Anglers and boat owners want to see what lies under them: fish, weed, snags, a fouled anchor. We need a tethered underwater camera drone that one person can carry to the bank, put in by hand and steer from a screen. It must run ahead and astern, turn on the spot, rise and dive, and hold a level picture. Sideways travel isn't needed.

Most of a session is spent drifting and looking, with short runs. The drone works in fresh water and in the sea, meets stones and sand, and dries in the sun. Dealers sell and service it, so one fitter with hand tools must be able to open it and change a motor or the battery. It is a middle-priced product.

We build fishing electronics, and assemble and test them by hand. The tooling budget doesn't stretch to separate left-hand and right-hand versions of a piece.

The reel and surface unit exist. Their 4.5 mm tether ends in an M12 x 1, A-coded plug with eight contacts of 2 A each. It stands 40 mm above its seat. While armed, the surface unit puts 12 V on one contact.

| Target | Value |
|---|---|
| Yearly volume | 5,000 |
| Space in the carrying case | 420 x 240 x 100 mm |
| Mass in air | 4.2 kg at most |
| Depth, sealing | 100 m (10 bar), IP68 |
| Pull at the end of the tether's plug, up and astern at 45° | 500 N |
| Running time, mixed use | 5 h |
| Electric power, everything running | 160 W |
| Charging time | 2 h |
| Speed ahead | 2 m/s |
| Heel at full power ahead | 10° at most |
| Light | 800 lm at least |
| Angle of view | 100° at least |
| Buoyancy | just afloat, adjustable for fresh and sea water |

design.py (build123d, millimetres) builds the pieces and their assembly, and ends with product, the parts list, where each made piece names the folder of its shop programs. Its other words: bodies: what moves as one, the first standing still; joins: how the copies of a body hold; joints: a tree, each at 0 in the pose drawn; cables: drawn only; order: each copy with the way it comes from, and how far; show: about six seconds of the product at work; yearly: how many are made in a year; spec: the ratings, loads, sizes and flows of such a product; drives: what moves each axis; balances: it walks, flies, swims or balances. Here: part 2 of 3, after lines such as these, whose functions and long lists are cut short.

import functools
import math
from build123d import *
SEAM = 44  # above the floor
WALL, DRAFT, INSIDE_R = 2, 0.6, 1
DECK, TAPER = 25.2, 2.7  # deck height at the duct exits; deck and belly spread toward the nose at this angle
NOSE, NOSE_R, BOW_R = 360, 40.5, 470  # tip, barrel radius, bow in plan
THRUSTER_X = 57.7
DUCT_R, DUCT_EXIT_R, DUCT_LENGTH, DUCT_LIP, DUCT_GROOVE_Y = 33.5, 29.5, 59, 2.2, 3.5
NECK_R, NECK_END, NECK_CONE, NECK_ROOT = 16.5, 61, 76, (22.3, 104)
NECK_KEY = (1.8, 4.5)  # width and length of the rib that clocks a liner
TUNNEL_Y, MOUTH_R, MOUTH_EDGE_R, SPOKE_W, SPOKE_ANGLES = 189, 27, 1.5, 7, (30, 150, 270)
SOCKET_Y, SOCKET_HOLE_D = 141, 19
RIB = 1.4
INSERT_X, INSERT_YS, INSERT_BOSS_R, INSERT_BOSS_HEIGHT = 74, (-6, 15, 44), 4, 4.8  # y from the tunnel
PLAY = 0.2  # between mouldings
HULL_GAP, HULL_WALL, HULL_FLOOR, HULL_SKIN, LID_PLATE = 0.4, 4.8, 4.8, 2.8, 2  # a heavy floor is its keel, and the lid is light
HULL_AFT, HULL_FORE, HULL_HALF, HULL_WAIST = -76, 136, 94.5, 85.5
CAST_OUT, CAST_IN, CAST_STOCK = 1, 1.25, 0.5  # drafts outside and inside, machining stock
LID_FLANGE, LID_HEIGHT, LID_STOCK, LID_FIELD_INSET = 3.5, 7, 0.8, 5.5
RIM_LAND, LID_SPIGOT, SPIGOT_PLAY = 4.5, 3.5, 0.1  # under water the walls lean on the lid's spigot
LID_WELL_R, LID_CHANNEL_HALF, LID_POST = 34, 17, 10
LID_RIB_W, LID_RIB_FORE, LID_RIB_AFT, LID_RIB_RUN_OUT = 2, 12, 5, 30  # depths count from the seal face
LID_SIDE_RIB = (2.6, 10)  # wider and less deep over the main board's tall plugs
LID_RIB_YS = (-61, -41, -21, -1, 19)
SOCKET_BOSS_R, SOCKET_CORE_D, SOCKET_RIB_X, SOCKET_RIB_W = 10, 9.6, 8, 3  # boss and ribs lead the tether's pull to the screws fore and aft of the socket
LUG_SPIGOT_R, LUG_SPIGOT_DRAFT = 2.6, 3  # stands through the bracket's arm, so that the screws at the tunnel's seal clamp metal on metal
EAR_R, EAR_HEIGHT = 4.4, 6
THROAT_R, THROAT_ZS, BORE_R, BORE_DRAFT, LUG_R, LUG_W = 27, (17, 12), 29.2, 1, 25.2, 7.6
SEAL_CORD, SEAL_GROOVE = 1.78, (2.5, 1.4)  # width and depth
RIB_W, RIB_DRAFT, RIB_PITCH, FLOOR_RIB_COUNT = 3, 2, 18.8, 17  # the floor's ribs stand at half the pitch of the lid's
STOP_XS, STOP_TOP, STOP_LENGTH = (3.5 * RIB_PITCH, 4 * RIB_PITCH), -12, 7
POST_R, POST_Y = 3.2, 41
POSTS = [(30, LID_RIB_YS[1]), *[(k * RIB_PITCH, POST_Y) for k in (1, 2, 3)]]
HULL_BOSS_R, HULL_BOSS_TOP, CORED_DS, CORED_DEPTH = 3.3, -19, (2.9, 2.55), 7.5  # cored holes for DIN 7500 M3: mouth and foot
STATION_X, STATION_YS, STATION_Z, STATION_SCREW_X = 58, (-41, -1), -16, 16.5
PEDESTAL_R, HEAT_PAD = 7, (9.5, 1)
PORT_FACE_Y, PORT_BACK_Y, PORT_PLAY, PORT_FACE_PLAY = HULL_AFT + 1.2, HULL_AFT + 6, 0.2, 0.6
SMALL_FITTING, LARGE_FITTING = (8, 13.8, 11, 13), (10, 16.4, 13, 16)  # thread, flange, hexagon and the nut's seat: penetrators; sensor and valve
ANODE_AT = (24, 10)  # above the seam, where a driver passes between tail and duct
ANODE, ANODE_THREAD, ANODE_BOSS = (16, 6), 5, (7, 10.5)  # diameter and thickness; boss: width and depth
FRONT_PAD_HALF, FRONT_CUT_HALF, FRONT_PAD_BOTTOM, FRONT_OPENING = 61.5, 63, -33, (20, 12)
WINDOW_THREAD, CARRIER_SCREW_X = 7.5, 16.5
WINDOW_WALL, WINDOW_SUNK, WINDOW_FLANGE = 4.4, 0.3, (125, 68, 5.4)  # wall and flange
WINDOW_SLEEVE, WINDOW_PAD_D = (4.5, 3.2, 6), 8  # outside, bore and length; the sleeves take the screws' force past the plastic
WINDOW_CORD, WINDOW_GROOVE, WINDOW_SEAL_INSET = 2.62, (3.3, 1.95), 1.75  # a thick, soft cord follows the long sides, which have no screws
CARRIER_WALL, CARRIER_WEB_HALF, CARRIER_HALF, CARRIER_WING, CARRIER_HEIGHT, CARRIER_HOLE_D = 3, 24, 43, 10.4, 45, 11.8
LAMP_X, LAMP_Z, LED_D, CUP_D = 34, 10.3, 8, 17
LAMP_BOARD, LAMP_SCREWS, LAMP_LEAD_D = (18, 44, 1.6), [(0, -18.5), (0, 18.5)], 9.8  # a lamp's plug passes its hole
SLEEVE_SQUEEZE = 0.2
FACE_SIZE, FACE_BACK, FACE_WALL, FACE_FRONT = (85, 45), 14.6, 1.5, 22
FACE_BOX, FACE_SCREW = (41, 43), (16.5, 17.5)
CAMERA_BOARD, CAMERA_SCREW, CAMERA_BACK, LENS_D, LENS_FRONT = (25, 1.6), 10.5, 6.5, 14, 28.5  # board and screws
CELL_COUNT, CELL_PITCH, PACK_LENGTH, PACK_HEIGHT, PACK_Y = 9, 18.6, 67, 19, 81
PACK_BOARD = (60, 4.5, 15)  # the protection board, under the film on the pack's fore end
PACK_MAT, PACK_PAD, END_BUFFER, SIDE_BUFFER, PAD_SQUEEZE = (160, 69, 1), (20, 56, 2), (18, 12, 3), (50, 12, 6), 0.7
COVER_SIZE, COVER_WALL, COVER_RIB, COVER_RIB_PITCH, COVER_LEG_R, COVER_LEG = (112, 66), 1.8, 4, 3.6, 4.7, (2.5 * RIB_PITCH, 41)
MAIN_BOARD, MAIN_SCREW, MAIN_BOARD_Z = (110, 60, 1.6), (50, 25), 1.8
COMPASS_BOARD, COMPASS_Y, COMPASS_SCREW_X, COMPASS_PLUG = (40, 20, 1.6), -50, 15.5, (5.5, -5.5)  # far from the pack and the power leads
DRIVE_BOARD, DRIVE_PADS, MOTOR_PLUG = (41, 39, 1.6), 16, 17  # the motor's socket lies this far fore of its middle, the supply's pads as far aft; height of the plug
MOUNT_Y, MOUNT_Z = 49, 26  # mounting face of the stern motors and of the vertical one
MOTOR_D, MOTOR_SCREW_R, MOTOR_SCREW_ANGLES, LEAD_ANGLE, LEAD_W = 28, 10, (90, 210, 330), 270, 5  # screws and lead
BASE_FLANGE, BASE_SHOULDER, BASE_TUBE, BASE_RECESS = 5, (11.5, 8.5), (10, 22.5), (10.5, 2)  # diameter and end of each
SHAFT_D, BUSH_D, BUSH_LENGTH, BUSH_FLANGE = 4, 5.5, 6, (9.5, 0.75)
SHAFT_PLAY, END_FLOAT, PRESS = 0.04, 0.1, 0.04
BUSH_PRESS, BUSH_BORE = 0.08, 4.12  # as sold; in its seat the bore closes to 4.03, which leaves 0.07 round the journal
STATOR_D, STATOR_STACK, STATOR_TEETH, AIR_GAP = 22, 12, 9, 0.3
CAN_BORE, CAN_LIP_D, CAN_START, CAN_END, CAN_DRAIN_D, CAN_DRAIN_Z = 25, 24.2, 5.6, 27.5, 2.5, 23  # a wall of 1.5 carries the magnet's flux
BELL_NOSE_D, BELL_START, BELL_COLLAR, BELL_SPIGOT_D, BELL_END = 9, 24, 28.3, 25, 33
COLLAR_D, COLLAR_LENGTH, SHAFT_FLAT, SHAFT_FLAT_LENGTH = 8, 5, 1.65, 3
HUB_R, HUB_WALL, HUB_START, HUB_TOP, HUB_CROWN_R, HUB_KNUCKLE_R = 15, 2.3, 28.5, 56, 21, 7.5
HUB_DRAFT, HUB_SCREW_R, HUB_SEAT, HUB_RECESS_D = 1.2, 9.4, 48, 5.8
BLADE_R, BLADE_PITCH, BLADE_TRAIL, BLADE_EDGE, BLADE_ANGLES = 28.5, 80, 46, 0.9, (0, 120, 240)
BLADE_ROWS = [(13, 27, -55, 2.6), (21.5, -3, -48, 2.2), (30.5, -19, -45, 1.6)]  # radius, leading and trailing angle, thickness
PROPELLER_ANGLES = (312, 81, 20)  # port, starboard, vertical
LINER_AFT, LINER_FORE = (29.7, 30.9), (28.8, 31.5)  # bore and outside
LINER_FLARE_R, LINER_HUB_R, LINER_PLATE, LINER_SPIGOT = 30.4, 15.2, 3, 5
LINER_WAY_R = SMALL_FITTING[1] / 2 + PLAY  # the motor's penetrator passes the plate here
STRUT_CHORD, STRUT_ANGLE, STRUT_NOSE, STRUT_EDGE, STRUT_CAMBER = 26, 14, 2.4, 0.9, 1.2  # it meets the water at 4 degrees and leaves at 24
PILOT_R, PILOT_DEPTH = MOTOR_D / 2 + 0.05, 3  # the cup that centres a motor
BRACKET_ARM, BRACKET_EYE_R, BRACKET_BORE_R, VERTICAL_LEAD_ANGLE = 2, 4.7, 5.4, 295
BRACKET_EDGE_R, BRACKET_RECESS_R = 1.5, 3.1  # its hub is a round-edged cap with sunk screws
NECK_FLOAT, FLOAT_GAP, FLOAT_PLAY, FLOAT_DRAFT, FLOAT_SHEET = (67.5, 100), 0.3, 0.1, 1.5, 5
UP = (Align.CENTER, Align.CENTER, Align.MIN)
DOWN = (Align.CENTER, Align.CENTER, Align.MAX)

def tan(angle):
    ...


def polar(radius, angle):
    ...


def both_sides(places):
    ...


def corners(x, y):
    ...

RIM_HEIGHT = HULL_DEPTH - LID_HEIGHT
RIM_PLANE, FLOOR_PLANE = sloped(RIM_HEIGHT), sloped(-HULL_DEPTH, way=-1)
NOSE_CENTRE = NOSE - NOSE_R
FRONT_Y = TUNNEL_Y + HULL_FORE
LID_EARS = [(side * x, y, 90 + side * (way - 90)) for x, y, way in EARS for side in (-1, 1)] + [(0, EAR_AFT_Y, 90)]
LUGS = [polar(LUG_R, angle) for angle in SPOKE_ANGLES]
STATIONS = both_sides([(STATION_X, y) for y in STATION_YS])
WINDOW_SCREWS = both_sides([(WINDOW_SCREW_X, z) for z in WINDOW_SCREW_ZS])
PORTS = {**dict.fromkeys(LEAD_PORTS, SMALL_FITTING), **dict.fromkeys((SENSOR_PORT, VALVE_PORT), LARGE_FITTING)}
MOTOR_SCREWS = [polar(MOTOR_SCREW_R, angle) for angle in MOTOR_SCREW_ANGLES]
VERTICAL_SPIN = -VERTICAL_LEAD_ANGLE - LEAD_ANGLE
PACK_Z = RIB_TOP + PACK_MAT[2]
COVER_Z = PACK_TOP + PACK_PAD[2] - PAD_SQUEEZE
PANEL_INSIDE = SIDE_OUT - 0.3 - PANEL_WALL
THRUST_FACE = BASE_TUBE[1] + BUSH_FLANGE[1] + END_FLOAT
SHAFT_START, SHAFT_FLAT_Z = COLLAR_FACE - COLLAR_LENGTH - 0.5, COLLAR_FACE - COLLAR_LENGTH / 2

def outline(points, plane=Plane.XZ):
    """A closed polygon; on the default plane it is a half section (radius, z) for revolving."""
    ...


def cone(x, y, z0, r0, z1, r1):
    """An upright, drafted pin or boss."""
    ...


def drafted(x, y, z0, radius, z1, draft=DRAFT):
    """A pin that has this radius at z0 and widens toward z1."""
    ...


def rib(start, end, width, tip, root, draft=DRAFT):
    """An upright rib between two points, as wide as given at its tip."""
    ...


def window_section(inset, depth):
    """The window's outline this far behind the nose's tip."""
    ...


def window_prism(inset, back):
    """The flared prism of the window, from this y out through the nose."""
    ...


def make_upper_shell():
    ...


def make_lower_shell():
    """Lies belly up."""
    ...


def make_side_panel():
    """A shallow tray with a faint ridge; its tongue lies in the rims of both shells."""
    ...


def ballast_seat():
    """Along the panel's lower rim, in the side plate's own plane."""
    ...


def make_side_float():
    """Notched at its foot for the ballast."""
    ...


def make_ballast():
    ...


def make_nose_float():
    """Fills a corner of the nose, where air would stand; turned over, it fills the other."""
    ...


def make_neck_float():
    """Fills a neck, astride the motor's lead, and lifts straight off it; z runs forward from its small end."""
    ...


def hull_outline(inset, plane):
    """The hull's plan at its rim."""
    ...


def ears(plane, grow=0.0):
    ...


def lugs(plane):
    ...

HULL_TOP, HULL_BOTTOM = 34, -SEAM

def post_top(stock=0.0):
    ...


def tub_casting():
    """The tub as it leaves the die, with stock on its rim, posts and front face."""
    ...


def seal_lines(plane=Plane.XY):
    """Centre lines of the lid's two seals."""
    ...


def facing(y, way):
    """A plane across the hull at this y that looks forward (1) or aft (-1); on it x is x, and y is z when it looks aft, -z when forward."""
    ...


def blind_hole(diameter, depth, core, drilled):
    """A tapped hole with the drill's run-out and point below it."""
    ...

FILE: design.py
def make_hull_tub():
    width, depth = SEAL_GROOVE
    with BuildPart() as tub:
        add(tub_casting())
        split(bisect_by=RIM_PLANE, keep=Keep.BOTTOM)
        with Locations(facing(HULL_FORE, 1)):
            Box(2 * FRONT_CUT_HALF, 2 * SEAM, HULL_WALL, align=UP, mode=Mode.SUBTRACT)
        with Locations(*[post_top().location * Pos(x, y - LID_POST * tan(TAPER)) for x, y in both_sides(POSTS)]):
            Cylinder(POST_R + 1, 2, align=UP, mode=Mode.SUBTRACT)
        with BuildSketch(RIM_PLANE):
            add(hull_outline((RIM_LAND - width) / 2, Plane.XY))
            add(hull_outline((RIM_LAND + width) / 2, Plane.XY), mode=Mode.SUBTRACT)
            Circle(THROAT_R + (RIM_LAND + width) / 2)
            Circle(THROAT_R + (RIM_LAND - width) / 2, mode=Mode.SUBTRACT)
        extrude(amount=-depth, mode=Mode.SUBTRACT)
        # Register for the lid's spigot
        with BuildSketch(RIM_PLANE):
            add(hull_outline(RIM_LAND, Plane.XY))
            Circle(THROAT_R + 2 * RIM_LAND, mode=Mode.SUBTRACT)
        extrude(amount=-LID_SPIGOT - CAST_STOCK, mode=Mode.SUBTRACT)
        with Locations(RIM_PLANE), Locations(*[(x, y) for x, y, _ in LID_EARS], *LUGS):
            Cylinder(1.5, 2 * EAR_HEIGHT + 1, mode=Mode.SUBTRACT)
        # Front: cable openings, and threads for the window and the camera carrier
        with BuildSketch(facing(HULL_FORE, 1)):
            SlotOverall(*FRONT_OPENING)
            with Locations(*both_sides([(CARRIER_SCREW_X, 0)])):
                Circle(1.5)
            with Locations(*both_sides([(LAMP_X, 0)])):
                Circle(LAMP_LEAD_D / 2)
        extrude(amount=-HULL_WALL - 2, mode=Mode.SUBTRACT)
        with Locations(facing(HULL_FORE, 1)), Locations(*WINDOW_SCREWS):
            add(blind_hole(3, WINDOW_THREAD, 2.5, WINDOW_THREAD + 1.5), mode=Mode.SUBTRACT)
        # Aft: five plain ports for M8 x 1 and M10 x 1 bulkhead fittings, spot-faced on both sides, and the anode's seat
        for at, (thread_d, flange_d, _, seat_d) in PORTS.items():
            with Locations(facing(PORT_FACE_Y, -1)), Locations(at):
                Cylinder((flange_d + PORT_FACE_PLAY) / 2, 3, align=UP, mode=Mode.SUBTRACT)
                Cylinder((thread_d + PORT_PLAY) / 2, PORT_BACK_Y - PORT_FACE_Y + 1, align=DOWN, mode=Mode.SUBTRACT)
            with Locations(facing(PORT_BACK_Y, -1)), Locations(at):
                Cylinder(seat_d / 2, 1.5, align=DOWN, mode=Mode.SUBTRACT)
        with Locations(facing(PORT_FACE_Y, -1)), Locations(ANODE_AT):
            Cylinder((ANODE[0] + PORT_FACE_PLAY) / 2, 3, align=UP, mode=Mode.SUBTRACT)
            add(blind_hole(3, ANODE_THREAD, 2.5, ANODE_THREAD + 1.5), mode=Mode.SUBTRACT)
    return tub.part


def lid_ribs():
    """Start, end and depth under the seal face of each rib that crosses the lid."""
    edge, ring = HULL_HALF - 7, THROAT_R + RIM_LAND + 3
    ribs = [((4 - edge, POST_Y), (edge - 4, POST_Y), LID_RIB_AFT), ((9 - edge, LID_RIB_YS[0]), (edge - 9, LID_RIB_YS[0]), LID_RIB_AFT)]
    for y in LID_RIB_YS[1:]:
        inner, outer = math.sqrt(max(ring**2 - y**2, SOCKET_RIB_X**2)), edge - (HULL_HALF - HULL_WAIST) * (y > 0) - 1.5 * (abs(y) < 5)
        ribs += [((side * inner, y), (side * outer, y), LID_RIB_AFT) for side in (-1, 1)]
    return ribs


def lid_beams():
    """The ribs that span the battery's room; they run out toward both ends."""
    fore, root = HULL_FORE - 6.5, LID_HEIGHT - LID_PLATE + 1
    with BuildPart() as beams:
        for k in range(-4, 5):
            width, depth, end = {3: (*LID_SIDE_RIB, fore), 4: (LID_RIB_W, LID_SPIGOT, HULL_FORE - 15)}.get(abs(k), (LID_RIB_W, LID_RIB_FORE, fore))
            add(rib((k * RIB_PITCH, POST_Y), (k * RIB_PITCH, end), width, -depth, root, RIB_DRAFT))
        split(bisect_by=Plane((0, fore, -LID_SPIGOT), z_dir=(0, LID_SPIGOT - LID_RIB_FORE, LID_RIB_RUN_OUT)))
        split(bisect_by=Plane((0, POST_Y, -LID_RIB_AFT), z_dir=(0, LID_RIB_FORE - LID_RIB_AFT, LID_RIB_RUN_OUT)))
    return beams.part


def lid_well(grow, floor):
    """The sunk ring round the tunnel and the channel aft of it, for the bracket, the socket and the motor's lead."""
    return drafted(0, 0, floor, LID_WELL_R + grow, LID_HEIGHT + 1, 3) + rib((0, HULL_AFT - 10), (0, 0), 2 * (LID_CHANNEL_HALF + grow), floor, LID_HEIGHT + 1, 3)


def lid_pocket():
    """The hollow under the lid's raised field."""
    with BuildPart() as pocket:
        extrude(hull_outline(LID_FIELD_INSET + LID_PLATE, Plane.XY.offset(-LID_SPIGOT)), amount=LID_HEIGHT - LID_PLATE + LID_SPIGOT, taper=3)
        add([drafted(0, 0, -LID_STOCK, LID_WELL_R + LID_PLATE, LID_HEIGHT, 3), rib((0, HULL_AFT - 10), (0, 0), 2 * (LID_CHANNEL_HALF + LID_PLATE), -LID_STOCK, LID_HEIGHT, 3)], mode=Mode.SUBTRACT)
    return pocket.part


SOCKET_AT = (0, SOCKET_Y - TUNNEL_Y + (LID_HEIGHT + HULL_GAP + WALL) * tan(TAPER))
SOCKET_SEAT, SOCKET_FACE_D, SOCKET_THREAD_D = LID_FLANGE - 0.3, 20, 12


def socket_boss():
    """The tether pulls on the socket alone, so the lid is twice as thick there, between two ribs that run from the tunnel to the aft wall."""
    ends = HULL_AFT + HULL_WALL + 0.8, 1 - math.sqrt((THROAT_R + RIM_LAND + 3) ** 2 - SOCKET_RIB_X**2)
    return [drafted(*SOCKET_AT, -LID_RIB_AFT, SOCKET_BOSS_R, 0, RIB_DRAFT), *[rib((x, ends[0]), (x, ends[1]), SOCKET_RIB_W, -LID_RIB_AFT, 0, RIB_DRAFT) for x in (-SOCKET_RIB_X, SOCKET_RIB_X)]]


def socket_core(grow=0.0):
    return drafted(*SOCKET_AT, LID_FLANGE, SOCKET_CORE_D / 2 + grow, -LID_RIB_AFT - 1, 3)


@functools.cache
def lid_casting():
    """The lid as it leaves the die; its seal face will lie on z = 0."""
    under, ceiling = Plane.XY.offset(-LID_STOCK), LID_HEIGHT - LID_PLATE
    with BuildPart() as lid:
        for plan in (hull_outline(0, under), ears(under)):
            extrude(plan, amount=LID_FLANGE + LID_STOCK, taper=2)
        extrude(hull_outline(RIM_LAND - 0.3, under), amount=LID_STOCK - LID_SPIGOT, taper=15)
        extrude(hull_outline(LID_FIELD_INSET, Plane.XY.offset(LID_FLANGE)), amount=LID_HEIGHT - LID_FLANGE, taper=8)
        add(lid_pocket(), mode=Mode.SUBTRACT)
        add([lid_beams(), *[rib(start, end, LID_RIB_W, -depth, ceiling + 1, RIB_DRAFT) for start, end, depth in lid_ribs()]])
        add([drafted(x, y - LID_POST * tan(TAPER), -LID_POST - CAST_STOCK, POST_R, ceiling + 1, RIB_DRAFT) for x, y in both_sides(POSTS)])
        add(lid_well(0, LID_FLANGE), mode=Mode.SUBTRACT)
        add(drafted(0, 0, -2, THROAT_R, LID_HEIGHT, 2), mode=Mode.SUBTRACT)
        extrude(lugs(under), amount=LID_FLANGE + LID_STOCK, taper=2)
        add([drafted(x, y, LID_FLANGE + BRACKET_ARM, LUG_SPIGOT_R, LID_FLANGE - 1, LUG_SPIGOT_DRAFT) for x, y in LUGS])
        add(socket_boss())
        add(socket_core(), mode=Mode.SUBTRACT)
    return lid.part


def make_hull_lid():
    with BuildPart() as lid:
        add(lid_casting())
        # The seal face is cut back round the spigot, and round the tunnel
        with BuildSketch():
            Rectangle(4 * HULL_HALF, 4 * HULL_FORE)
            add(hull_outline(RIM_LAND + SPIGOT_PLAY, Plane.XY), mode=Mode.SUBTRACT)
            Circle(THROAT_R + RIM_LAND + 1)
        extrude(amount=-LID_SPIGOT, mode=Mode.SUBTRACT)
        with Locations(*[(x, y - LID_POST * tan(TAPER), -LID_POST) for x, y in both_sides(POSTS)]):
            Cylinder(POST_R + 1, 1, align=DOWN, mode=Mode.SUBTRACT)
        with Locations(*[(x, y, LID_FLANGE) for x, y, _ in LID_EARS]):
            CounterSinkHole(1.7, 3.4, LID_HEIGHT, 90)
        with Locations(*LUGS):
            Cylinder(1.7, 2 * LID_HEIGHT, mode=Mode.SUBTRACT)
        # The tether socket screws in, M12 x 1, and its nut locks it
        with Locations((*SOCKET_AT, SOCKET_SEAT)):
            Cylinder(SOCKET_FACE_D / 2, 1, align=UP, mode=Mode.SUBTRACT)
            Cylinder(SOCKET_THREAD_D / 2, 3 * LID_HEIGHT, mode=Mode.SUBTRACT)
    return lid.part


def cord_ring(line, cord):
    with BuildPart() as ring:
        with BuildSketch(Plane(line @ 0, z_dir=line % 0)):
            Circle(cord / 2)
        sweep(path=line, is_frenet=False)
    return ring.part


def make_lid_seal():
    return cord_ring(seal_lines()[0], SEAL_CORD)


def make_tunnel_seal():
    """AS568-035."""
    return o_ring(56.87, SEAL_CORD)


# Window, camera and lamps


def window_seal_line(plane=Plane.XY):
    with BuildSketch(plane) as line:
        RectangleRounded(*window_section(WINDOW_SEAL_INSET, NOSE - FRONT_Y))
    return line.face().outer_wire()


def nose_form(inset):
    """The whole barrel of the nose, this far under the skin."""
    with BuildPart() as nose:
        with BuildSketch(Plane.YZ):
            with Locations((NOSE_CENTRE - 40, 0)):
                Rectangle(80, 2 * (NOSE_R - inset))
            with Locations((NOSE_CENTRE, 0)):
                Circle(NOSE_R - inset)
        revolve(axis=Axis((0, NOSE - BOW_R, 0), (0, 0, 1)), revolution_arc=20)
    return nose.part.rotate(Axis((0, NOSE - BOW_R, 0), (0, 0, 1)), -10)


def window_room():
    """The window's hollow, rounded by half the wall where the pane meets its sides."""
    with BuildPart() as room:
        add(window_prism(PLAY + WINDOW_WALL, FRONT_Y - 1) & nose_form(WINDOW_SUNK + 0.2 + WINDOW_WALL))
        fillet(room.faces().sort_by(Axis.Y)[-1].edges(), WINDOW_WALL / 2)
    return room.part


def make_window():
    """A clear cap whose front lies in the nose's skin; its origin is the middle of its flange, which faces aft."""
    back = Pos(0, -FRONT_Y, 0)
    width, depth = WINDOW_GROOVE
    with BuildPart() as window:
        add((window_prism(PLAY, FRONT_Y) & nose_form(WINDOW_SUNK + 0.2)).moved(back))
        with BuildSketch(facing(0, 1)):
            RectangleRounded(*WINDOW_FLANGE[:2], 4)
        extrude(amount=WINDOW_FLANGE[2], taper=1)
        add(window_room().moved(back), mode=Mode.SUBTRACT)
        with BuildSketch(facing(0, 1)):
            RectangleRounded(*window_section(WINDOW_SEAL_INSET - width / 2, NOSE - FRONT_Y))
            RectangleRounded(*window_section(WINDOW_SEAL_INSET + width / 2, NOSE - FRONT_Y), mode=Mode.SUBTRACT)
        extrude(amount=depth, mode=Mode.SUBTRACT)
        # A pad round each sleeve, as high as the sleeve is long
        outside, _, length = WINDOW_SLEEVE
        with Locations(facing(length, 1)), Locations(*WINDOW_SCREWS):
            Cone(WINDOW_PAD_D / 2 + 0.3, WINDOW_PAD_D / 2, 1, align=DOWN)
            Cone(outside / 2 + 0.08, outside / 2 + 0.15, length, align=DOWN, mode=Mode.SUBTRACT)
    return window.part


def make_window_sleeve():
    outside, bore, length = WINDOW_SLEEVE
    with BuildPart() as spacer:
        Cylinder(outside / 2, length, align=UP)
        Cylinder(bore / 2, length, align=UP, mode=Mode.SUBTRACT)
    return spacer.part


def make_window_seal():
    return cord_ring(window_seal_line(), WINDOW_CORD)


def carrier_section():
    """Half-width and depth of each corner of the hat profile."""
    half = [(CARRIER_WEB_HALF, 0), (CARRIER_WEB_HALF, CARRIER_WING - CARRIER_WALL), (CARRIER_HALF, CARRIER_WING - CARRIER_WALL), (CARRIER_HALF, CARRIER_WING),
            (CARRIER_WEB_HALF - CARRIER_WALL, CARRIER_WING), (CARRIER_WEB_HALF - CARRIER_WALL, CARRIER_WALL)]
    return half + [(-x, z) for x, z in reversed(half)]


CARRIER_LAMP_SCREWS = both_sides([(LAMP_X + x, y) for x, y in LAMP_SCREWS])


def make_camera_carrier():
    """An aluminium hat profile; it leads the lamps' heat into the hull."""
    with BuildPart() as carrier:
        extrude(outline(carrier_section()), amount=CARRIER_HEIGHT / 2, both=True)
        Cylinder(CARRIER_HOLE_D / 2, 2 * CARRIER_WING, mode=Mode.SUBTRACT)
        with Locations(*both_sides([(CARRIER_SCREW_X, 0)])):
            Cylinder(1.7, 2 * CARRIER_WING, mode=Mode.SUBTRACT)
        with Locations(*both_sides([(LAMP_X, 0)])):
            Cylinder(LAMP_LEAD_D / 2, 3 * CARRIER_WING, mode=Mode.SUBTRACT)
        with Locations(*corners(*FACE_SCREW), *CARRIER_LAMP_SCREWS):
            Cylinder(1, 3 * CARRIER_WING, mode=Mode.SUBTRACT)
    return carrier.part


FACE_SEAT = 16.5  # under the heads of its screws


def make_faceplate():
    """Black mask with a raised box for the camera and four lamp cups; z counts from the hull's face."""
    cups = corners(LAMP_X, LAMP_Z)
    cup_back = CARRIER_WING + LAMP_BOARD[2] + 2
    with BuildPart() as face:
        with BuildSketch(Plane.XY.offset(FACE_BACK)):
            RectangleRounded(*FACE_SIZE, 7)
        extrude(amount=FACE_WALL, taper=1)
        with BuildSketch(Plane.XY.offset(FACE_BACK)):
            RectangleRounded(*FACE_BOX, 4)
        extrude(amount=FACE_FRONT - FACE_BACK, taper=3)
        fillet(face.faces().sort_by(Axis.Z)[-1].edges(), 1)
        with BuildSketch(Plane.XY.offset(FACE_BACK)):
            RectangleRounded(FACE_BOX[0] - 2 * FACE_WALL, FACE_BOX[1] - 2 * FACE_WALL, 2.5)
        extrude(amount=FACE_FRONT - FACE_BACK - FACE_WALL, taper=3, mode=Mode.SUBTRACT)
        add([drafted(x, y, FACE_FRONT, CUP_D / 2 - 0.1, FACE_BACK, 1) for x, y in cups])
        add([cone(x, y, FACE_BACK, LED_D / 2 + 2.2, cup_back, LED_D / 2 + 1.4) for x, y in cups])
        with BuildPart(mode=Mode.PRIVATE) as cup:
            revolve(outline([(0, cup_back - 1), (LED_D / 2 + 0.3, cup_back - 1), (LED_D / 2 + 0.4, cup_back + 1), (CUP_D / 2 - 1.7, FACE_BACK + 2.2), (CUP_D / 2 - 1.3, FACE_FRONT + 1), (0, FACE_FRONT + 1)]), axis=Axis.Z)
        with Locations(*cups):
            add(cup.part, mode=Mode.SUBTRACT)
        Cylinder(LENS_D / 2 + 0.5, 3 * FACE_FRONT, mode=Mode.SUBTRACT)
        # Legs down to the carrier, and bosses for the camera
        add([drafted(x, y, CARRIER_WALL, 2.2, FACE_FRONT - 1) for x, y in corners(*FACE_SCREW)])
        add([drafted(x, y, FACE_SEAT - FACE_WALL, 3.1, FACE_FRONT - 1) for x, y in corners(*FACE_SCREW)])
        add([drafted(x, y, FACE_SEAT, 2.1, FACE_FRONT + 1) for x, y in corners(*FACE_SCREW)], mode=Mode.SUBTRACT)
        add([cone(x, y, 0, 1.28, FACE_FRONT, 1.06) for x, y in corners(*FACE_SCREW)], mode=Mode.SUBTRACT)
        add([drafted(x, y, CAMERA_BACK + CAMERA_BOARD[1], 2.25, FACE_FRONT - 1) for x, y in corners(CAMERA_SCREW, CAMERA_SCREW)])
        add([cone(x, y, CAMERA_BACK, 0.98, FACE_FRONT - FACE_WALL, 0.84) for x, y in corners(CAMERA_SCREW, CAMERA_SCREW)], mode=Mode.SUBTRACT)
    return face.part


def make_camera():
    """Board camera with an M12 x 0.5 lens; z counts from the back of its board."""
    size, thick = CAMERA_BOARD
    front = LENS_FRONT - CAMERA_BACK
    with BuildPart() as camera:
        Box(size, size, thick, align=UP)
        Box(14, 14, 8, align=UP)
        revolve(outline([(0, 0), (LENS_D / 2, 0), (LENS_D / 2, front - 6), (6, front - 6), (6, front - 4), (LENS_D / 2, front - 4), (LENS_D / 2, front - 0.4), (LENS_D / 2 - 0.4, front), (5.2, front), (2, front - 1.2), (0, front - 0.8)]), axis=Axis.Z)
        with Locations(*corners(CAMERA_SCREW, CAMERA_SCREW)):
            Cylinder(1.2, 3 * thick, mode=Mode.SUBTRACT)
    return camera.part


def board(size, holes, hole_d):
    with BuildPart() as card:
        with BuildSketch():
            RectangleRounded(size[0], size[1], 2)
            with Locations(*holes):
                Circle(hole_d / 2, mode=Mode.SUBTRACT)
        extrude(amount=size[2])
    return card.part


def make_lamp_board():
    return board(LAMP_BOARD, LAMP_SCREWS, 2.2)


def sleeve(hole_d, length):
    """Silicone tube that lines a lead's way through the metal; it runs back from z = 0."""
    radius = (hole_d + SLEEVE_SQUEEZE) / 2
    with BuildPart() as tube:
        Cylinder(radius, length, align=DOWN)
        Cylinder(radius - 1, length, align=DOWN, mode=Mode.SUBTRACT)
    return tube.part


def make_lamp_sleeve():
    return sleeve(LAMP_LEAD_D, 15)


def make_camera_sleeve():
    return sleeve(CARRIER_HOLE_D, 10)


def make_led():
    with BuildPart() as led:
        revolve(outline([(0, 0), (LED_D / 2, 0), (LED_D / 2, 2.6), (3.1, 2.6), (2.6, 3.4), (1.4, 4), (0, 4.2)]), axis=Axis.Z)
    return led.part


# Battery and boards


def make_battery():
    """Nine 18650 cells side by side in shrink film, with their protection board."""
    with BuildPart() as pack:
        with BuildSketch(Plane.XZ):
            with Locations((0, PACK_HEIGHT / 2)):
                SlotOverall(CELL_COUNT * CELL_PITCH, PACK_HEIGHT)
            with Locations((0, PACK_HEIGHT / 2)), GridLocations(CELL_PITCH, PACK_HEIGHT, CELL_COUNT - 1, 2):
                Rectangle(3, 3, rotation=45, mode=Mode.SUBTRACT)
        extrude(amount=PACK_LENGTH / 2, both=True)
        with Locations((0, PACK_LENGTH / 2, PACK_HEIGHT / 2)):
            Box(*PACK_BOARD, align=(Align.CENTER, Align.MIN, Align.CENTER))
    return pack.part


def cut_pad(size):
    with BuildPart() as pad:
        with BuildSketch():
            RectangleRounded(size[0], size[1], 2)
        extrude(amount=size[2])
    return pad.part


def make_battery_mat():
    """Insulates the cells from the floor's ribs, cushions them and keeps them from sliding."""
    return cut_pad(PACK_MAT)


def make_battery_pad():
    return cut_pad(PACK_PAD)


def make_end_buffer():
    return cut_pad(END_BUFFER)


def make_side_buffer():
    return cut_pad(SIDE_BUFFER)


def make_battery_cover():
    """Holds the pack down by two ribbed beams on four hollow legs, and carries the main board; z = 0 is its underside."""
    foot, top, legs, posts = HULL_BOSS_TOP - COVER_Z, COVER_WALL + COVER_RIB, corners(*COVER_LEG), corners(*MAIN_SCREW)
    (leg_x, leg_y), rim = COVER_LEG, COVER_SIZE[1] / 2 - 1.5
    with BuildPart() as cover:
        with BuildSketch():
            RectangleRounded(*COVER_SIZE, 2)
            with Locations(*both_sides([(leg_x, 0)])):
                SlotCenterToCenter(2 * leg_y, 2 * COVER_LEG_R + 0.8, rotation=90)
        extrude(amount=COVER_WALL, taper=1)
        add([drafted(x, y, end, COVER_LEG_R, root, 1) for x, y in legs for end, root in ((foot, 0), (top, 1))])
        add([rib((x + k * COVER_RIB_PITCH, -leg_y), (x + k * COVER_RIB_PITCH, leg_y), RIB, top, 1, 1) for x in (-leg_x, leg_x) for k in (-1, 0, 1)])
        add([rib((-leg_x, y), (leg_x, y), RIB, top, 1, 1) for y in (-rim, 0, rim)])
        add([drafted(x, y, foot + COVER_WALL, COVER_LEG_R - 1.5, top + 1, 1) for x, y in legs], mode=Mode.SUBTRACT)
        add([drafted(x, y, MAIN_BOARD_Z - COVER_Z, INSERT_BOSS_R, 0.5, 1) for x, y in posts])
        add([drafted(x, y, -1, 1.92, MAIN_BOARD_Z - COVER_Z + 1) for x, y in posts], mode=Mode.SUBTRACT)
        with Locations(*[(x, y, foot) for x, y in legs]):
            Cylinder(1.7, 3 * COVER_WALL, mode=Mode.SUBTRACT)
    return cover.part


def make_main_board():
    return board(MAIN_BOARD, corners(*MAIN_SCREW), 3.2)


def make_drive_board():
    return board(DRIVE_BOARD, both_sides([(STATION_SCREW_X, 0)]), 3.2)


def make_compass_board():
    return board(COMPASS_BOARD, both_sides([(COMPASS_SCREW_X, 0)]), 3.2)


def make_video_module():
    """Video encoder, card slot and tether modem on one board."""
    with BuildPart() as module:
        add(make_drive_board())
        with Locations((0, 0, DRIVE_BOARD[2])):
            Box(22, 20, 3, align=UP)
            with GridLocations(12, DRIVE_BOARD[1] - 7, 3, 2):
                Box(9, 5, 5, align=UP)
    return module.part


def make_heat_pad():
    """A fifth thicker than its gap."""
    with BuildPart() as pad:
        Box(HEAT_PAD[0], HEAT_PAD[0], HEAT_PAD[1] + 0.2, align=UP)
    return pad.part


def make_desiccant():
    with BuildPart() as sachet:
        Box(36, 24, 5, align=UP)
        fillet(sachet.edges().filter_by(Axis.X), 1.5)
    return sachet.part


def make_leak_probe():
    with BuildPart() as probe:
        Box(4, 10, 2, align=UP)
    return probe.part


# Thrusters


def make_motor_base():
    """Flange and bearing tube; the stator is bonded on the tube."""
    rim, bore, recess = MOTOR_D / 2, BUSH_D / 2, BASE_RECESS[0] / 2
    with BuildPart() as base:
        revolve(outline([(recess + 0.3, 0), (rim - 0.3, 0), (rim, 0.3), (rim, BASE_FLANGE), (BASE_SHOULDER[0] / 2, BASE_FLANGE), (BASE_SHOULDER[0] / 2, BASE_SHOULDER[1]), (BASE_TUBE[0] / 2 - 0.02, BASE_SHOULDER[1]),
                         (BASE_TUBE[0] / 2 - 0.02, BASE_TUBE[1] - 0.3), (BASE_TUBE[0] / 2 - 0.32, BASE_TUBE[1]), (bore + 0.3, BASE_TUBE[1]), (bore, BASE_TUBE[1] - 0.3), (bore, BASE_RECESS[1]), (recess, BASE_RECESS[1]), (recess, 0.3)]), axis=Axis.Z)
        with Locations(*MOTOR_SCREWS):
            Cylinder(1.5, 3 * BASE_FLANGE, mode=Mode.SUBTRACT)
        with BuildSketch():
            with Locations(polar(MOTOR_SCREW_R + 4, LEAD_ANGLE)):
                SlotCenterToCenter(8, LEAD_W, rotation=LEAD_ANGLE)
        extrude(amount=BASE_FLANGE, mode=Mode.SUBTRACT)
    return base.part


def make_stator():
    """Nine wound teeth under an epoxy coat; z = 0 is the foot of the stack."""
    tip = STATOR_D / 2
    with BuildPart() as stator:
        with BuildSketch():
            Circle(tip)
            Circle(tip - 1, mode=Mode.SUBTRACT)
            with PolarLocations(tip, STATOR_TEETH, 180 / STATOR_TEETH):
                Rectangle(4, 1.4, mode=Mode.SUBTRACT)
            Circle(BASE_TUBE[0] / 2 + 1.3)
            with PolarLocations(tip - 3, STATOR_TEETH):
                Rectangle(5, 1.8)
            Circle(BASE_TUBE[0] / 2, mode=Mode.SUBTRACT)
        extrude(amount=STATOR_STACK)
        for k in range(STATOR_TEETH):
            with BuildSketch(Plane.YZ.rotated((0, 0, k * 360 / STATOR_TEETH)).offset(tip - 4.6)):
                with Locations((0, STATOR_STACK / 2)):
                    SlotOverall(STATOR_STACK + 4.4, 4.4, rotation=90)
            extrude(amount=3.2)
    return stator.part

def make_bush():
    """z = 0 is the underside of its flange, which the bell or the collar keeps on its seat."""
    bore, flange, thick, seat = BUSH_BORE / 2, BUSH_FLANGE[0] / 2, BUSH_FLANGE[1], (BUSH_D + BUSH_PRESS) / 2
    with BuildPart() as bush:
        revolve(outline([(bore, thick - BUSH_LENGTH), (seat - 0.3, thick - BUSH_LENGTH), (seat, thick - BUSH_LENGTH + 0.5), (seat, 0), (flange, 0), (flange, thick), (bore + 0.2, thick), (bore, thick - 0.2)]), axis=Axis.Z)
    return bush.part


def shaft_section():
    """A ground journal, and a knurled seat for the bell."""
    journal, seat = (SHAFT_D - SHAFT_PLAY) / 2, (SHAFT_D + PRESS * 0.75) / 2
    return [(journal - 0.3, SHAFT_START), (journal, SHAFT_START + 0.3), (journal, BELL_START - 0.5), (seat, BELL_START), (seat, BELL_END - 0.6), (seat - 0.3, BELL_END)]


def make_shaft():
    with BuildPart() as shaft:
        revolve(outline([(0, SHAFT_START), *shaft_section(), (0, BELL_END)]), axis=Axis.Z)
        # Flat for the collar's set screw
        with Locations((SHAFT_FLAT, 0, SHAFT_FLAT_Z)):
            Box(1, SHAFT_D, SHAFT_FLAT_LENGTH, align=(Align.MIN, Align.CENTER, Align.CENTER), mode=Mode.SUBTRACT)
    return shaft.part


def make_rotor_bell():
    """Joins shaft, can and propeller; the can's seat is knurled, and the nose bears forward thrust on the bush."""
    bore, seat, rim, spigot = SHAFT_D / 2, (CAN_BORE + PRESS) / 2, MOTOR_D / 2, BELL_SPIGOT_D / 2
    with BuildPart() as bell:
        revolve(outline([(bore, THRUST_FACE), (BELL_NOSE_D / 2, THRUST_FACE), (BELL_NOSE_D / 2 + BELL_START - THRUST_FACE, BELL_START), (seat - 0.3, BELL_START), (seat, BELL_START + 0.5), (seat, CAN_END), (rim, CAN_END), (rim, BELL_COLLAR),
                         (spigot, BELL_COLLAR), (spigot, BELL_END - 0.4), (spigot - 0.4, BELL_END), (bore + 0.3, BELL_END), (bore, BELL_END - 0.3)]), axis=Axis.Z)
        with Locations(*both_sides([(HUB_SCREW_R, 0, BELL_END)])):
            Cylinder(1.25, BELL_END, mode=Mode.SUBTRACT)
    return bell.part


def make_rotor_can():
    """The magnet stops on its lip; two holes at the bell let water and sand out."""
    bore, lip = CAN_BORE / 2, CAN_LIP_D / 2
    with BuildPart() as can:
        revolve(outline([(lip, CAN_START), (MOTOR_D / 2, CAN_START), (MOTOR_D / 2, CAN_END), (bore + 0.3, CAN_END), (bore, CAN_END - 0.3), (bore, BASE_SHOULDER[1]), (lip, BASE_SHOULDER[1])]), axis=Axis.Z)
        with Locations(Plane.XZ), Locations((0, CAN_DRAIN_Z)):
            Cylinder(CAN_DRAIN_D / 2, 2 * MOTOR_D, mode=Mode.SUBTRACT)
    return can.part


def make_magnet():
    """One ring with twelve poles."""
    with BuildPart() as magnet:
        Cylinder(CAN_BORE / 2 - 0.02, STATOR_STACK, align=UP)
        chamfer(magnet.edges().filter_by(GeomType.CIRCLE), 0.15)
        Cylinder(STATOR_D / 2 + AIR_GAP, STATOR_STACK, align=UP, mode=Mode.SUBTRACT)
    return magnet.part


def make_collar():
    """DIN 705 A, for a shaft of 4."""
    with BuildPart() as collar:
        Cylinder(COLLAR_D / 2, COLLAR_LENGTH, align=UP)
        chamfer(collar.edges().filter_by(GeomType.CIRCLE), 0.3)
        Cylinder(SHAFT_D / 2, 3 * COLLAR_LENGTH, mode=Mode.SUBTRACT)
        with Locations(Plane.YZ), Locations((0, COLLAR_LENGTH / 2)):
            Cylinder(1.25, COLLAR_D, align=UP, mode=Mode.SUBTRACT)
    return collar.part


def blade_chords():
    """For each row: the upright plane through its chord, the chord's length in plan, the leading edge's height and the thickness."""
    for radius, lead, trail, thick in BLADE_ROWS:
        start, end = Vector(polar(radius, lead)), Vector(polar(radius, trail))
        way = (end - start).normalized()
        yield Plane(start, x_dir=way, z_dir=way.cross(Vector(0, 0, 1))), (end - start).length, BLADE_TRAIL - BLADE_PITCH * (lead - trail) / 360, thick


def blade():
    with BuildPart() as vane:
        for plane, chord, lead, thick in blade_chords():
            middle, swell = (lead + BLADE_TRAIL) / 2, thick / 2 * math.hypot(1, (BLADE_TRAIL - lead) / chord)
            with BuildSketch(plane):
                with BuildLine():
                    for way in (-1, 1):
                        ThreePointArc((0, lead + way * BLADE_EDGE / 2), (chord / 2, middle + way * swell), (chord, BLADE_TRAIL + way * BLADE_EDGE / 2))
                    Line((0, lead - BLADE_EDGE / 2), (0, lead + BLADE_EDGE / 2))
                    Line((chord, BLADE_TRAIL - BLADE_EDGE / 2), (chord, BLADE_TRAIL + BLADE_EDGE / 2))
                make_face()
        loft()
        add(drafted(0, 0, BLADE_TRAIL + 3, BLADE_R - 0.05, HUB_START - 5, 1), mode=Mode.INTERSECT)
    return vane.part


def blade_shadow(land=0.5, lean=5):
    """All that lies under a blade's middle, with a land past both edges."""
    foot = HUB_START - 3
    with BuildPart() as shadow:
        sections = []
        for plane, chord, lead, _ in blade_chords():
            rise = land * (BLADE_TRAIL - lead) / chord
            sections.append(outline([(-land - (lead - foot) * tan(lean), foot), (chord + land + (BLADE_TRAIL - foot) * tan(lean), foot), (chord + land, BLADE_TRAIL + rise), (-land, lead - rise)], plane))
        loft(sections)
    return shadow.part


def hub_form(inset):
    """A drafted barrel under a dome, this far under the skin."""
    foot, crown, knuckle = HUB_R - inset, HUB_CROWN_R - inset, HUB_KNUCKLE_R - inset
    with BuildPart() as hub:
        with BuildSketch(Plane.YZ) as section:
            with Locations((0, HUB_TOP - HUB_CROWN_R)):
                Circle(crown)
            add(outline([(0, HUB_START), (foot, HUB_START), (foot - (HUB_TOP + 1 - HUB_START) * tan(HUB_DRAFT), HUB_TOP + 1), (0, HUB_TOP + 1)], Plane.XY), mode=Mode.INTERSECT)
            fillet([v for v in section.vertices() if v.X > 1 and v.Y > HUB_START + 1], knuckle)
        revolve(axis=Axis.Z)
    return hub.part


def make_propeller():
    """Three blades on a hollow domed hub; seen from the dome it turns anticlockwise to drive ahead."""
    screws, vane = both_sides([(HUB_SCREW_R, 0)]), blade()
    # Under each blade the hub's draft is reversed
    root = blade_shadow() & drafted(0, 0, HUB_START - 1, HUB_R + 0.05, HUB_TOP, HUB_DRAFT)
    with BuildPart() as room:
        add(hub_form(HUB_WALL))
        for x, y in screws:
            add([drafted(x, y, BELL_END, 2.6, 2 * HUB_SEAT), rib((x, y), (2 * x, y), 4, BELL_END + 0.5, 2 * HUB_SEAT), drafted(x, y, HUB_SEAT - 2, HUB_RECESS_D / 2 + 1.3, 2 * HUB_SEAT)], mode=Mode.SUBTRACT)
    with BuildPart() as propeller:
        add(hub_form(0))
        for shape in (root, vane):
            add([shape.rotate(Axis.Z, angle) for angle in BLADE_ANGLES])
        add(room.part, mode=Mode.SUBTRACT)
        Cylinder(HUB_R + 5, HUB_START, align=UP, mode=Mode.SUBTRACT)
        add([drafted(x, y, HUB_SEAT, HUB_RECESS_D / 2 - 0.1, HUB_TOP + 1, 1) for x, y in screws], mode=Mode.SUBTRACT)
        add([cone(x, y, BELL_END - 1, 1.52, HUB_SEAT + 1, 1.35) for x, y in screws], mode=Mode.SUBTRACT)
    return propeller.part


LINER_PARTING = MOUNT_Y - (DUCT_LENGTH - 5)


STRUT_END, STRUT_SHIFT = LINER_PARTING + STRUT_CHORD, STRUT_CHORD * tan(STRUT_ANGLE) / 2


def across_duct(sketch, start=PILOT_R + 0.2):
    """Three prisms from the hub to the middle of the liner's wall; the section's x runs the way the propeller turns."""
    with BuildPart() as prism:
        extrude(Plane.YZ.offset(start) * sketch, amount=LINER_FORE[0] + 1.6 - start)
    return [prism.part.rotate(Axis.Z, angle) for angle in SPOKE_ANGLES]


def hub_flare():
    """Keeps the struts clear of the rotor."""
    with BuildPart() as flare:
        revolve(outline([(0, PILOT_DEPTH), (LINER_HUB_R + 0.2, PILOT_DEPTH), (LINER_HUB_R + 2, STRUT_END + 1), (0, STRUT_END + 1)]), axis=Axis.Z)
    return flare.part


def struts():
    """They are pitched, and turn the water against the propeller: both propellers are of one hand, and their torque would roll the vehicle."""
    middle = LINER_PARTING + STRUT_CHORD / 2
    with BuildSketch() as section:
        with BuildLine():
            for way in (-1, 1):
                ThreePointArc((STRUT_SHIFT + way * STRUT_NOSE / 2, LINER_PARTING), (STRUT_CAMBER + way * (STRUT_NOSE + STRUT_EDGE) / 4, middle), (way * STRUT_EDGE / 2 - STRUT_SHIFT, STRUT_END))
            Line((-STRUT_EDGE / 2 - STRUT_SHIFT, STRUT_END), (STRUT_EDGE / 2 - STRUT_SHIFT, STRUT_END))
            RadiusArc((STRUT_SHIFT + STRUT_NOSE / 2, LINER_PARTING), (STRUT_SHIFT - STRUT_NOSE / 2, LINER_PARTING), STRUT_NOSE / 2 + 0.01)
        make_face()
    return [strut - hub_flare() for strut in across_duct(section.sketch)]


def strut_shadows(land=2.5, lean=3):
    """All that lies ahead of a strut's camber line, with a land past its trailing edge; over its whole width it ends in the hub's wall."""
    nose, tail, edge = (STRUT_SHIFT, LINER_PARTING), (-STRUT_SHIFT, STRUT_END), -STRUT_SHIFT - land
    with BuildSketch() as shadow:
        with BuildLine():
            ThreePointArc(nose, (STRUT_CAMBER, LINER_PARTING + STRUT_CHORD / 2), tail)
            Polyline(tail, (edge, STRUT_END), (edge - STRUT_CHORD * tan(lean), LINER_PARTING), nose)
        make_face()
    return [prism - drafted(0, 0, LINER_PARTING - 1, PILOT_R + 0.5, STRUT_END + 1) for prism in across_duct(shadow.sketch, MOTOR_SCREW_R)]


def reversed_draft():
    """The water's way between hub and wall, narrowing aft."""
    with BuildPart() as way:
        revolve(outline([(LINER_HUB_R, LINER_PARTING), (LINER_FORE[0], LINER_PARTING), (LINER_FORE[0] - (STRUT_CHORD + 1) * tan(1), STRUT_END + 1), (LINER_HUB_R + 2, STRUT_END + 1), (LINER_HUB_R + 0.2, PILOT_DEPTH)]), axis=Axis.Z)
    return way.part


def make_duct_liner():
    """Lines a duct and carries its motor on three struts; z = 0 is the motor's mounting face."""
    aft, fore, shoulder = MOUNT_Y - DUCT_LIP - 0.1, MOUNT_Y - DUCT_LENGTH + 0.3, MOUNT_Y - NECK_END
    spigot, cup = NECK_R - WALL - 0.1, MOTOR_SCREW_R + 2.95
    with BuildPart() as liner:
        revolve(outline([(LINER_AFT[0], aft), (LINER_AFT[1], aft), (LINER_FORE[1], LINER_PARTING), (LINER_FORE[1] - 0.05, fore), (LINER_FLARE_R, fore), (LINER_FORE[0] + 0.3, LINER_PARTING - 2.5), (LINER_FORE[0], LINER_PARTING)]), axis=Axis.Z)
        revolve(outline([(LINER_WAY_R, 0), (PILOT_R, 0), (PILOT_R + 0.05, PILOT_DEPTH - 0.4), (PILOT_R + 0.3, PILOT_DEPTH), (LINER_HUB_R - 0.15, PILOT_DEPTH),
                         (LINER_HUB_R, LINER_PARTING), (LINER_HUB_R - 0.1, shoulder + 0.1), (spigot, shoulder + 0.1), (spigot - 0.1, shoulder - LINER_SPIGOT + 0.4),
                         (spigot - 0.4, shoulder - LINER_SPIGOT), (cup + 0.15, shoulder - LINER_SPIGOT), (cup, -LINER_PLATE), (LINER_WAY_R + 0.05, -LINER_PLATE)]), axis=Axis.Z)
        add(struts())
        # Under each strut the draft of hub and wall is reversed
        for shadow in strut_shadows():
            add(shadow - reversed_draft() - hub_flare())
        with Locations(*MOTOR_SCREWS):
            Cylinder(1.7, 2 * LINER_PLATE + 1, mode=Mode.SUBTRACT)
        # Once the penetrator is through, the lead moves aside into this slot
        with BuildSketch(Plane.XY.offset(0.5)):
            with Locations(polar(MOTOR_SCREW_R - 2, LEAD_ANGLE)):
                SlotCenterToCenter(4, LEAD_W, rotation=LEAD_ANGLE)
        extrude(amount=-LINER_PLATE - 1, mode=Mode.SUBTRACT)
        add(rib((0, -NECK_R), (0, NECK_R), NECK_KEY[0] + 0.25, shoulder - 0.3, shoulder - LINER_SPIGOT - 1, 1), mode=Mode.SUBTRACT)
    return liner.part


def vertical_screws():
    """Where the vertical motor's screws stand in the hull."""
    return [polar(MOTOR_SCREW_R, -angle - VERTICAL_SPIN) for angle in MOTOR_SCREW_ANGLES]


def make_motor_bracket():
    """Spans the top of the tunnel on three arms, in the hull's frame; its top slopes with the lid."""
    seat, top = RIM_PLANE.offset(LID_FLANGE), RIM_PLANE.offset(LID_FLANGE + BRACKET_ARM)
    with BuildPart() as bracket:
        add(drafted(0, 0, MOUNT_Z - PILOT_DEPTH, LINER_HUB_R, HULL_TOP, 1.5))
        split(bisect_by=top, keep=Keep.BOTTOM)
        fillet(bracket.faces().sort_by(Axis.Z)[-1].edges(), BRACKET_EDGE_R)
        add(drafted(0, 0, MOUNT_Z, PILOT_R, MOUNT_Z - PILOT_DEPTH - 1, 2), mode=Mode.SUBTRACT)
        # The lead leaves the cup by a notch, and the water floods the motor through it
        add(rib(polar(MOTOR_SCREW_R, VERTICAL_LEAD_ANGLE), polar(LUG_R, VERTICAL_LEAD_ANGLE), 2 * LEAD_W, MOUNT_Z, MOUNT_Z - PILOT_DEPTH - 1, 5), mode=Mode.SUBTRACT)
        add([rib((0, 0), polar(LUG_R - LUG_W / 2 - 0.8, angle), 3, MOUNT_Z + 0.5, HULL_TOP, 2) for angle in SPOKE_ANGLES])
        split(bisect_by=top, keep=Keep.BOTTOM)
        with BuildSketch(top):
            for angle in SPOKE_ANGLES:
                with Locations(polar(LUG_R / 2, angle)):
                    SlotCenterToCenter(LUG_R, SPOKE_W, rotation=angle)
            with Locations(*LUGS):
                Circle(BRACKET_EYE_R)
        extrude(amount=-BRACKET_ARM, taper=4)
        add(drafted(0, 0, MOUNT_Z - 1, BRACKET_BORE_R, HULL_TOP, 1), mode=Mode.SUBTRACT)
        add([drafted(x, y, MOUNT_Z + LINER_PLATE, BRACKET_RECESS_R, HULL_TOP, 1) for x, y in vertical_screws()], mode=Mode.SUBTRACT)
        with Locations(*[(x, y, MOUNT_Z) for x, y in vertical_screws()]):
            Cylinder(1.7, 3 * LINER_PLATE, mode=Mode.SUBTRACT)
        with Locations(*[(seat.location * Pos(x, y, 1)).position for x, y in LUGS]):
            Cylinder(LUG_SPIGOT_R + 0.25, 3 * BRACKET_ARM, mode=Mode.SUBTRACT)
    return bracket.part


# Standard parts and sealed fittings

PAN_HEADS = {2: (4, 1.6), 2.2: (4.2, 1.8), 2.5: (5, 2.1), 2.9: (5.5, 2.4), 3: (5.6, 2.4)}


def cross_recess(top, size):
    with BuildPart() as recess:
        with BuildSketch(Plane.XY.offset(top + 0.01)):
            Rectangle(size, size / 4)
            Rectangle(size / 4, size)
        with BuildSketch(Plane.XY.offset(top - size / 2)):
            Rectangle(size / 2.5, size / 6)
            Rectangle(size / 6, size / 2.5)
        loft(ruled=True)
    return recess.part


def hex_recess(top, across, depth):
    with BuildPart() as recess:
        with BuildSketch(Plane.XY.offset(top)):
            RegularPolygon(across / 2, 6, major_radius=False)
        extrude(amount=-depth)
    return recess.part


def screw(d, length, head, recess, point=0.3):
    """Shank toward -z; head is the half section from the shank to the top."""
    with BuildPart() as part:
        revolve(outline([(0, -length), (max(d / 2 - point, 0.3), -length), (d / 2, point - length), *head, (0, head[-1][1])]), axis=Axis.Z)
        add(recess, mode=Mode.SUBTRACT)
    return part.part


def pan_screw(d, length, point=0.3):
    across, high = PAN_HEADS[d]
    return screw(d, length, [(d / 2, 0), (across / 2, 0), (across / 2, 0.45 * high), (0.42 * across, 0.8 * high), (0.29 * across, high)], cross_recess(high, 0.55 * across), point)


def button_screw(length):
    return screw(3, length, [(1.5, 0), (2.85, 0), (2.85, 0.3), (2.3, 1.1), (1.3, 1.65)], hex_recess(1.65, 2, 1.1))


def flanged_screw(length):
    """ISO 7380-2 M3."""
    return screw(3, length, [(1.5, 0), (3.45, 0), (3.45, 0.6), (2.6, 0.7), (2.1, 1.25), (1.3, 1.65)], hex_recess(1.65, 2, 1.1))


def make_shell_screw():
    return pan_screw(2.9, 13, 2.3)


def make_tie_screw():
    return pan_screw(2.2, 9.5, 1.7)


def make_board_screw():
    return pan_screw(3, 5)


def make_camera_screw():
    return pan_screw(2.2, 6.5, 1.7)


def make_boss_screw():
    return pan_screw(3, 8)


def make_propeller_screw():
    return pan_screw(2.5, 20)


def make_faceplate_screw():
    return pan_screw(2, 16)


def make_lamp_screw():
    return pan_screw(2, 4)


def make_motor_screw():
    return button_screw(8)


def make_anode_screw():
    return button_screw(10)


def make_bracket_screw():
    return flanged_screw(10)


def make_window_screw():
    return flanged_screw(12)


def make_lid_screw():
    return screw(3, 8, [(1.5, -1.86), (3.36, 0)], hex_recess(0, 2, 1.3))


def make_guard_screw():
    return screw(3, 8, [(1.5, -1.65), (2.75, -0.4), (2.75, 0)], cross_recess(0, 3))


def make_set_screw():
    return screw(2.5, 3, [(1.25, 0)], hex_recess(0, 1.3, 1.2))


def make_insert():
    with BuildPart() as insert:
        Cylinder(2, 4, align=DOWN)
        Cylinder(1.5, 4, align=DOWN, mode=Mode.SUBTRACT)
    return insert.part


def o_ring(bore, cord):
    with BuildPart() as ring:
        Torus((bore + cord) / 2, cord / 2)
    return ring.part


def make_penetrator_seal():
    return o_ring(9, 1.5)


def make_port_seal():
    return o_ring(11, 1.5)


def make_socket_seal():
    return o_ring(13, 1.5)


FITTING_GROOVE = 1.15  # depth, for a cord of 1.5
FITTING_THREAD, SOCKET_THREAD, PORT_NUT, PENETRATOR_HEAD, LEAD_D = 11, 12, 4, 13, 3.2


def fitting(thread_d, length, flange_d, top, bore):
    """A threaded body whose flange seats on z = 0 over a grooved O-ring; top is its half section above the flange."""
    inner = thread_d / 2
    with BuildPart() as body:
        revolve(outline([(0, -length), (inner - 0.5, -length), (inner, 0.5 - length), (inner, 0), (inner + 0.25, 0), (inner + 0.25, FITTING_GROOVE), (inner + 2.25, FITTING_GROOVE), (inner + 2.25, 0),
                         (flange_d / 2, 0), (flange_d / 2, 2.5), *top, (0, top[-1][1])]), axis=Axis.Z)
        if bore:
            Cylinder(bore / 2, 4 * PENETRATOR_HEAD, mode=Mode.SUBTRACT)
    return body.part


def port_fitting(size, top, bore=0):
    thread_d, flange_d, across, _ = size
    with BuildPart() as body:
        with BuildSketch(Plane.XY.offset(2.5)):
            RegularPolygon(across / 2, 6, major_radius=False)
            Circle(bore / 2 + 1, mode=Mode.SUBTRACT)
        extrude(amount=4)
        add(fitting(thread_d, FITTING_THREAD, flange_d, top, bore))
    return body.part


def make_penetrator():
    return port_fitting(SMALL_FITTING, [(4.5, 2.5), (4.5, PENETRATOR_HEAD - 2), (3, PENETRATOR_HEAD)], LEAD_D + 0.1)


def make_depth_sensor():
    return port_fitting(LARGE_FITTING, [(4.5, 2.5), (4.5, 9), (2, 9), (2, 7.5)])


def make_relief_valve():
    """Lets out the gas of a venting cell; with its cap off it takes the pump for the vacuum test."""
    return port_fitting(LARGE_FITTING, [(5, 2.5), (5, 8), (6, 8), (6, 11.5), (5.5, 12)])


def make_anode():
    with BuildPart() as anode:
        Cylinder(ANODE[0] / 2, ANODE[1], align=UP)
        chamfer(anode.edges().sort_by(Axis.Z)[-1], 1)
        Cylinder(1.7, 3 * ANODE[1], mode=Mode.SUBTRACT)
    return anode.part


def make_tether_socket():
    """IEC 61076-2-101 M12, A-coded, eight contacts."""
    with BuildPart() as socket:
        add(fitting(SOCKET_THREAD_D, SOCKET_THREAD, 18, [(7.5, 2.5), (7.5, 9.2), (7.1, 9.6), (6, 9.6), (6, 3.5), (4.05, 3.5), (4.05, 11.3)], 0))
        with Locations((0, 0, 11.3)):
            with PolarLocations(2.75, 7, 270 + 180 / 7):
                Cylinder(0.55, 5, align=DOWN, mode=Mode.SUBTRACT)
            Cylinder(0.55, 5, align=DOWN, mode=Mode.SUBTRACT)
            with Locations((0, -4)):
                Cylinder(0.8, 6, align=DOWN, mode=Mode.SUBTRACT)
    return socket.part


def thin_nut(thread_d, across, thick):
    with BuildPart() as nut:
        with BuildSketch():
            RegularPolygon(across / 2, 6, major_radius=False)
            Circle(thread_d / 2, mode=Mode.SUBTRACT)
        extrude(amount=thick)
    return nut.part


def make_socket_nut():
    return thin_nut(SOCKET_THREAD_D, 14, 2)


def bulkhead_nut(size):
    thread_d, _, across, _ = size
    return thin_nut(thread_d, across, PORT_NUT)


def make_penetrator_nut():
    return bulkhead_nut(SMALL_FITTING)


def make_port_nut():
    return bulkhead_nut(LARGE_FITTING)


# Places

seam = Pos(0, 0, SEAM)
belly = seam * Rot(0, 180, 0)
hull = Pos(0, TUNNEL_Y, SEAM)
lid = hull * RIM_PLANE.location
front = hull * facing(HULL_FORE, 1).location
ports = [hull * facing(PORT_FACE_Y, -1).location * Pos(x, z) for x, z in PORTS]
in_groove, behind_port = Pos(0, 0, FITTING_GROOVE / 2), Pos(0, 0, PORT_FACE_Y - PORT_BACK_Y) * Rot(180, 0, 0)
lamps = [front * Rot(0, 0, turn) * Pos(LAMP_X, 0, CARRIER_WING) for turn in (0, 180)]
stations = [hull * Pos(x, y, STATION_Z) * Rot(0, 0, 180) for x, y in STATIONS]
main_board = hull * Pos(0, PACK_Y, MAIN_BOARD_Z)
compass_board = hull * Pos(0, COMPASS_Y, STATION_Z)
anode = hull * facing(PORT_FACE_Y, -1).location * Pos(*ANODE_AT)
pack_middle = PACK_Z + PACK_HEIGHT / 2
pack_ends = [hull * facing(PACK_Y + way * PACK_LENGTH / 2, way).location * Pos(side * sum(STOP_XS) / 2, -way * (pack_middle - 1.5)) for way in (-1, 1) for side in (-1, 1)]
walls = [hull * Plane((side * (HULL_HALF - HULL_WALL - (RIM_HEIGHT + 2) * tan(CAST_IN)), PACK_Y, 0), x_dir=(0, -side, 0), z_dir=(-side, 0, tan(CAST_IN))).location for side in (-1, 1)]
trays = [seam * Plane.YZ.offset(x).location for x in (-PANEL_INSIDE, PANEL_INSIDE - FLOAT_SHEET)]
socket = lid * Pos(*SOCKET_AT, SOCKET_SEAT)
motors = [*[Pos(side * THRUSTER_X, MOUNT_Y, SEAM) * Rot(90, 0, 0) for side in (-1, 1)], hull * Pos(0, 0, MOUNT_Z) * Rot(180, 0, 0) * Rot(0, 0, VERTICAL_SPIN)]
rotors = [motor * Rot(0, 0, angle) for motor, angle in zip(motors, PROPELLER_ANGLES)]
VIDEO_STATION = 2

if __name__ == "__main__":
    side_panel, side_float, insert, shell_screw, guard_screw = make_side_panel(), make_side_float(), make_insert(), make_shell_screw(), make_guard_screw()
    lid_screw, bracket_screw, motor_screw, boss_screw, board_screw = make_lid_screw(), make_bracket_screw(), make_motor_screw(), make_boss_screw(), make_board_screw()
    penetrator, port_seal, heat_pad, drive_board = make_penetrator(), make_port_seal(), make_heat_pad(), make_drive_board()
    lamp_board, led, lamp_screw, camera_screw, faceplate_screw = make_lamp_board(), make_led(), make_lamp_screw(), make_camera_screw(), make_faceplate_screw()
    liner, base, stator, bush, shaft, bell, can = make_duct_liner(), make_motor_base(), make_stator(), make_bush(), make_shaft(), make_rotor_bell(), make_rotor_can()
    ballast, nose_float, neck_float, window_screw, window_sleeve = make_ballast(), make_nose_float(), make_neck_float(), make_window_screw(), make_window_sleeve()
    tie_screw, penetrator_seal, penetrator_nut, port_nut = make_tie_screw(), make_penetrator_seal(), make_penetrator_nut(), make_port_nut()
    battery_pad, end_buffer, side_buffer = make_battery_pad(), make_end_buffer(), make_side_buffer()
    magnet, collar, set_screw, propeller, propeller_screw, lamp_sleeve = make_magnet(), make_collar(), make_set_screw(), make_propeller(), make_propeller_screw(), make_lamp_sleeve()
    assembly = Compound(children=[
        belly * make_lower_shell(),  # Lower shell-1
        seam * make_upper_shell(),  # Upper shell-1
        *[place * side_panel for place in (belly, seam)],  # Side panel
        *[tray * side_float for tray in trays],  # Side float
        *[tray * ballast_seat() * ballast for tray in trays],  # Ballast
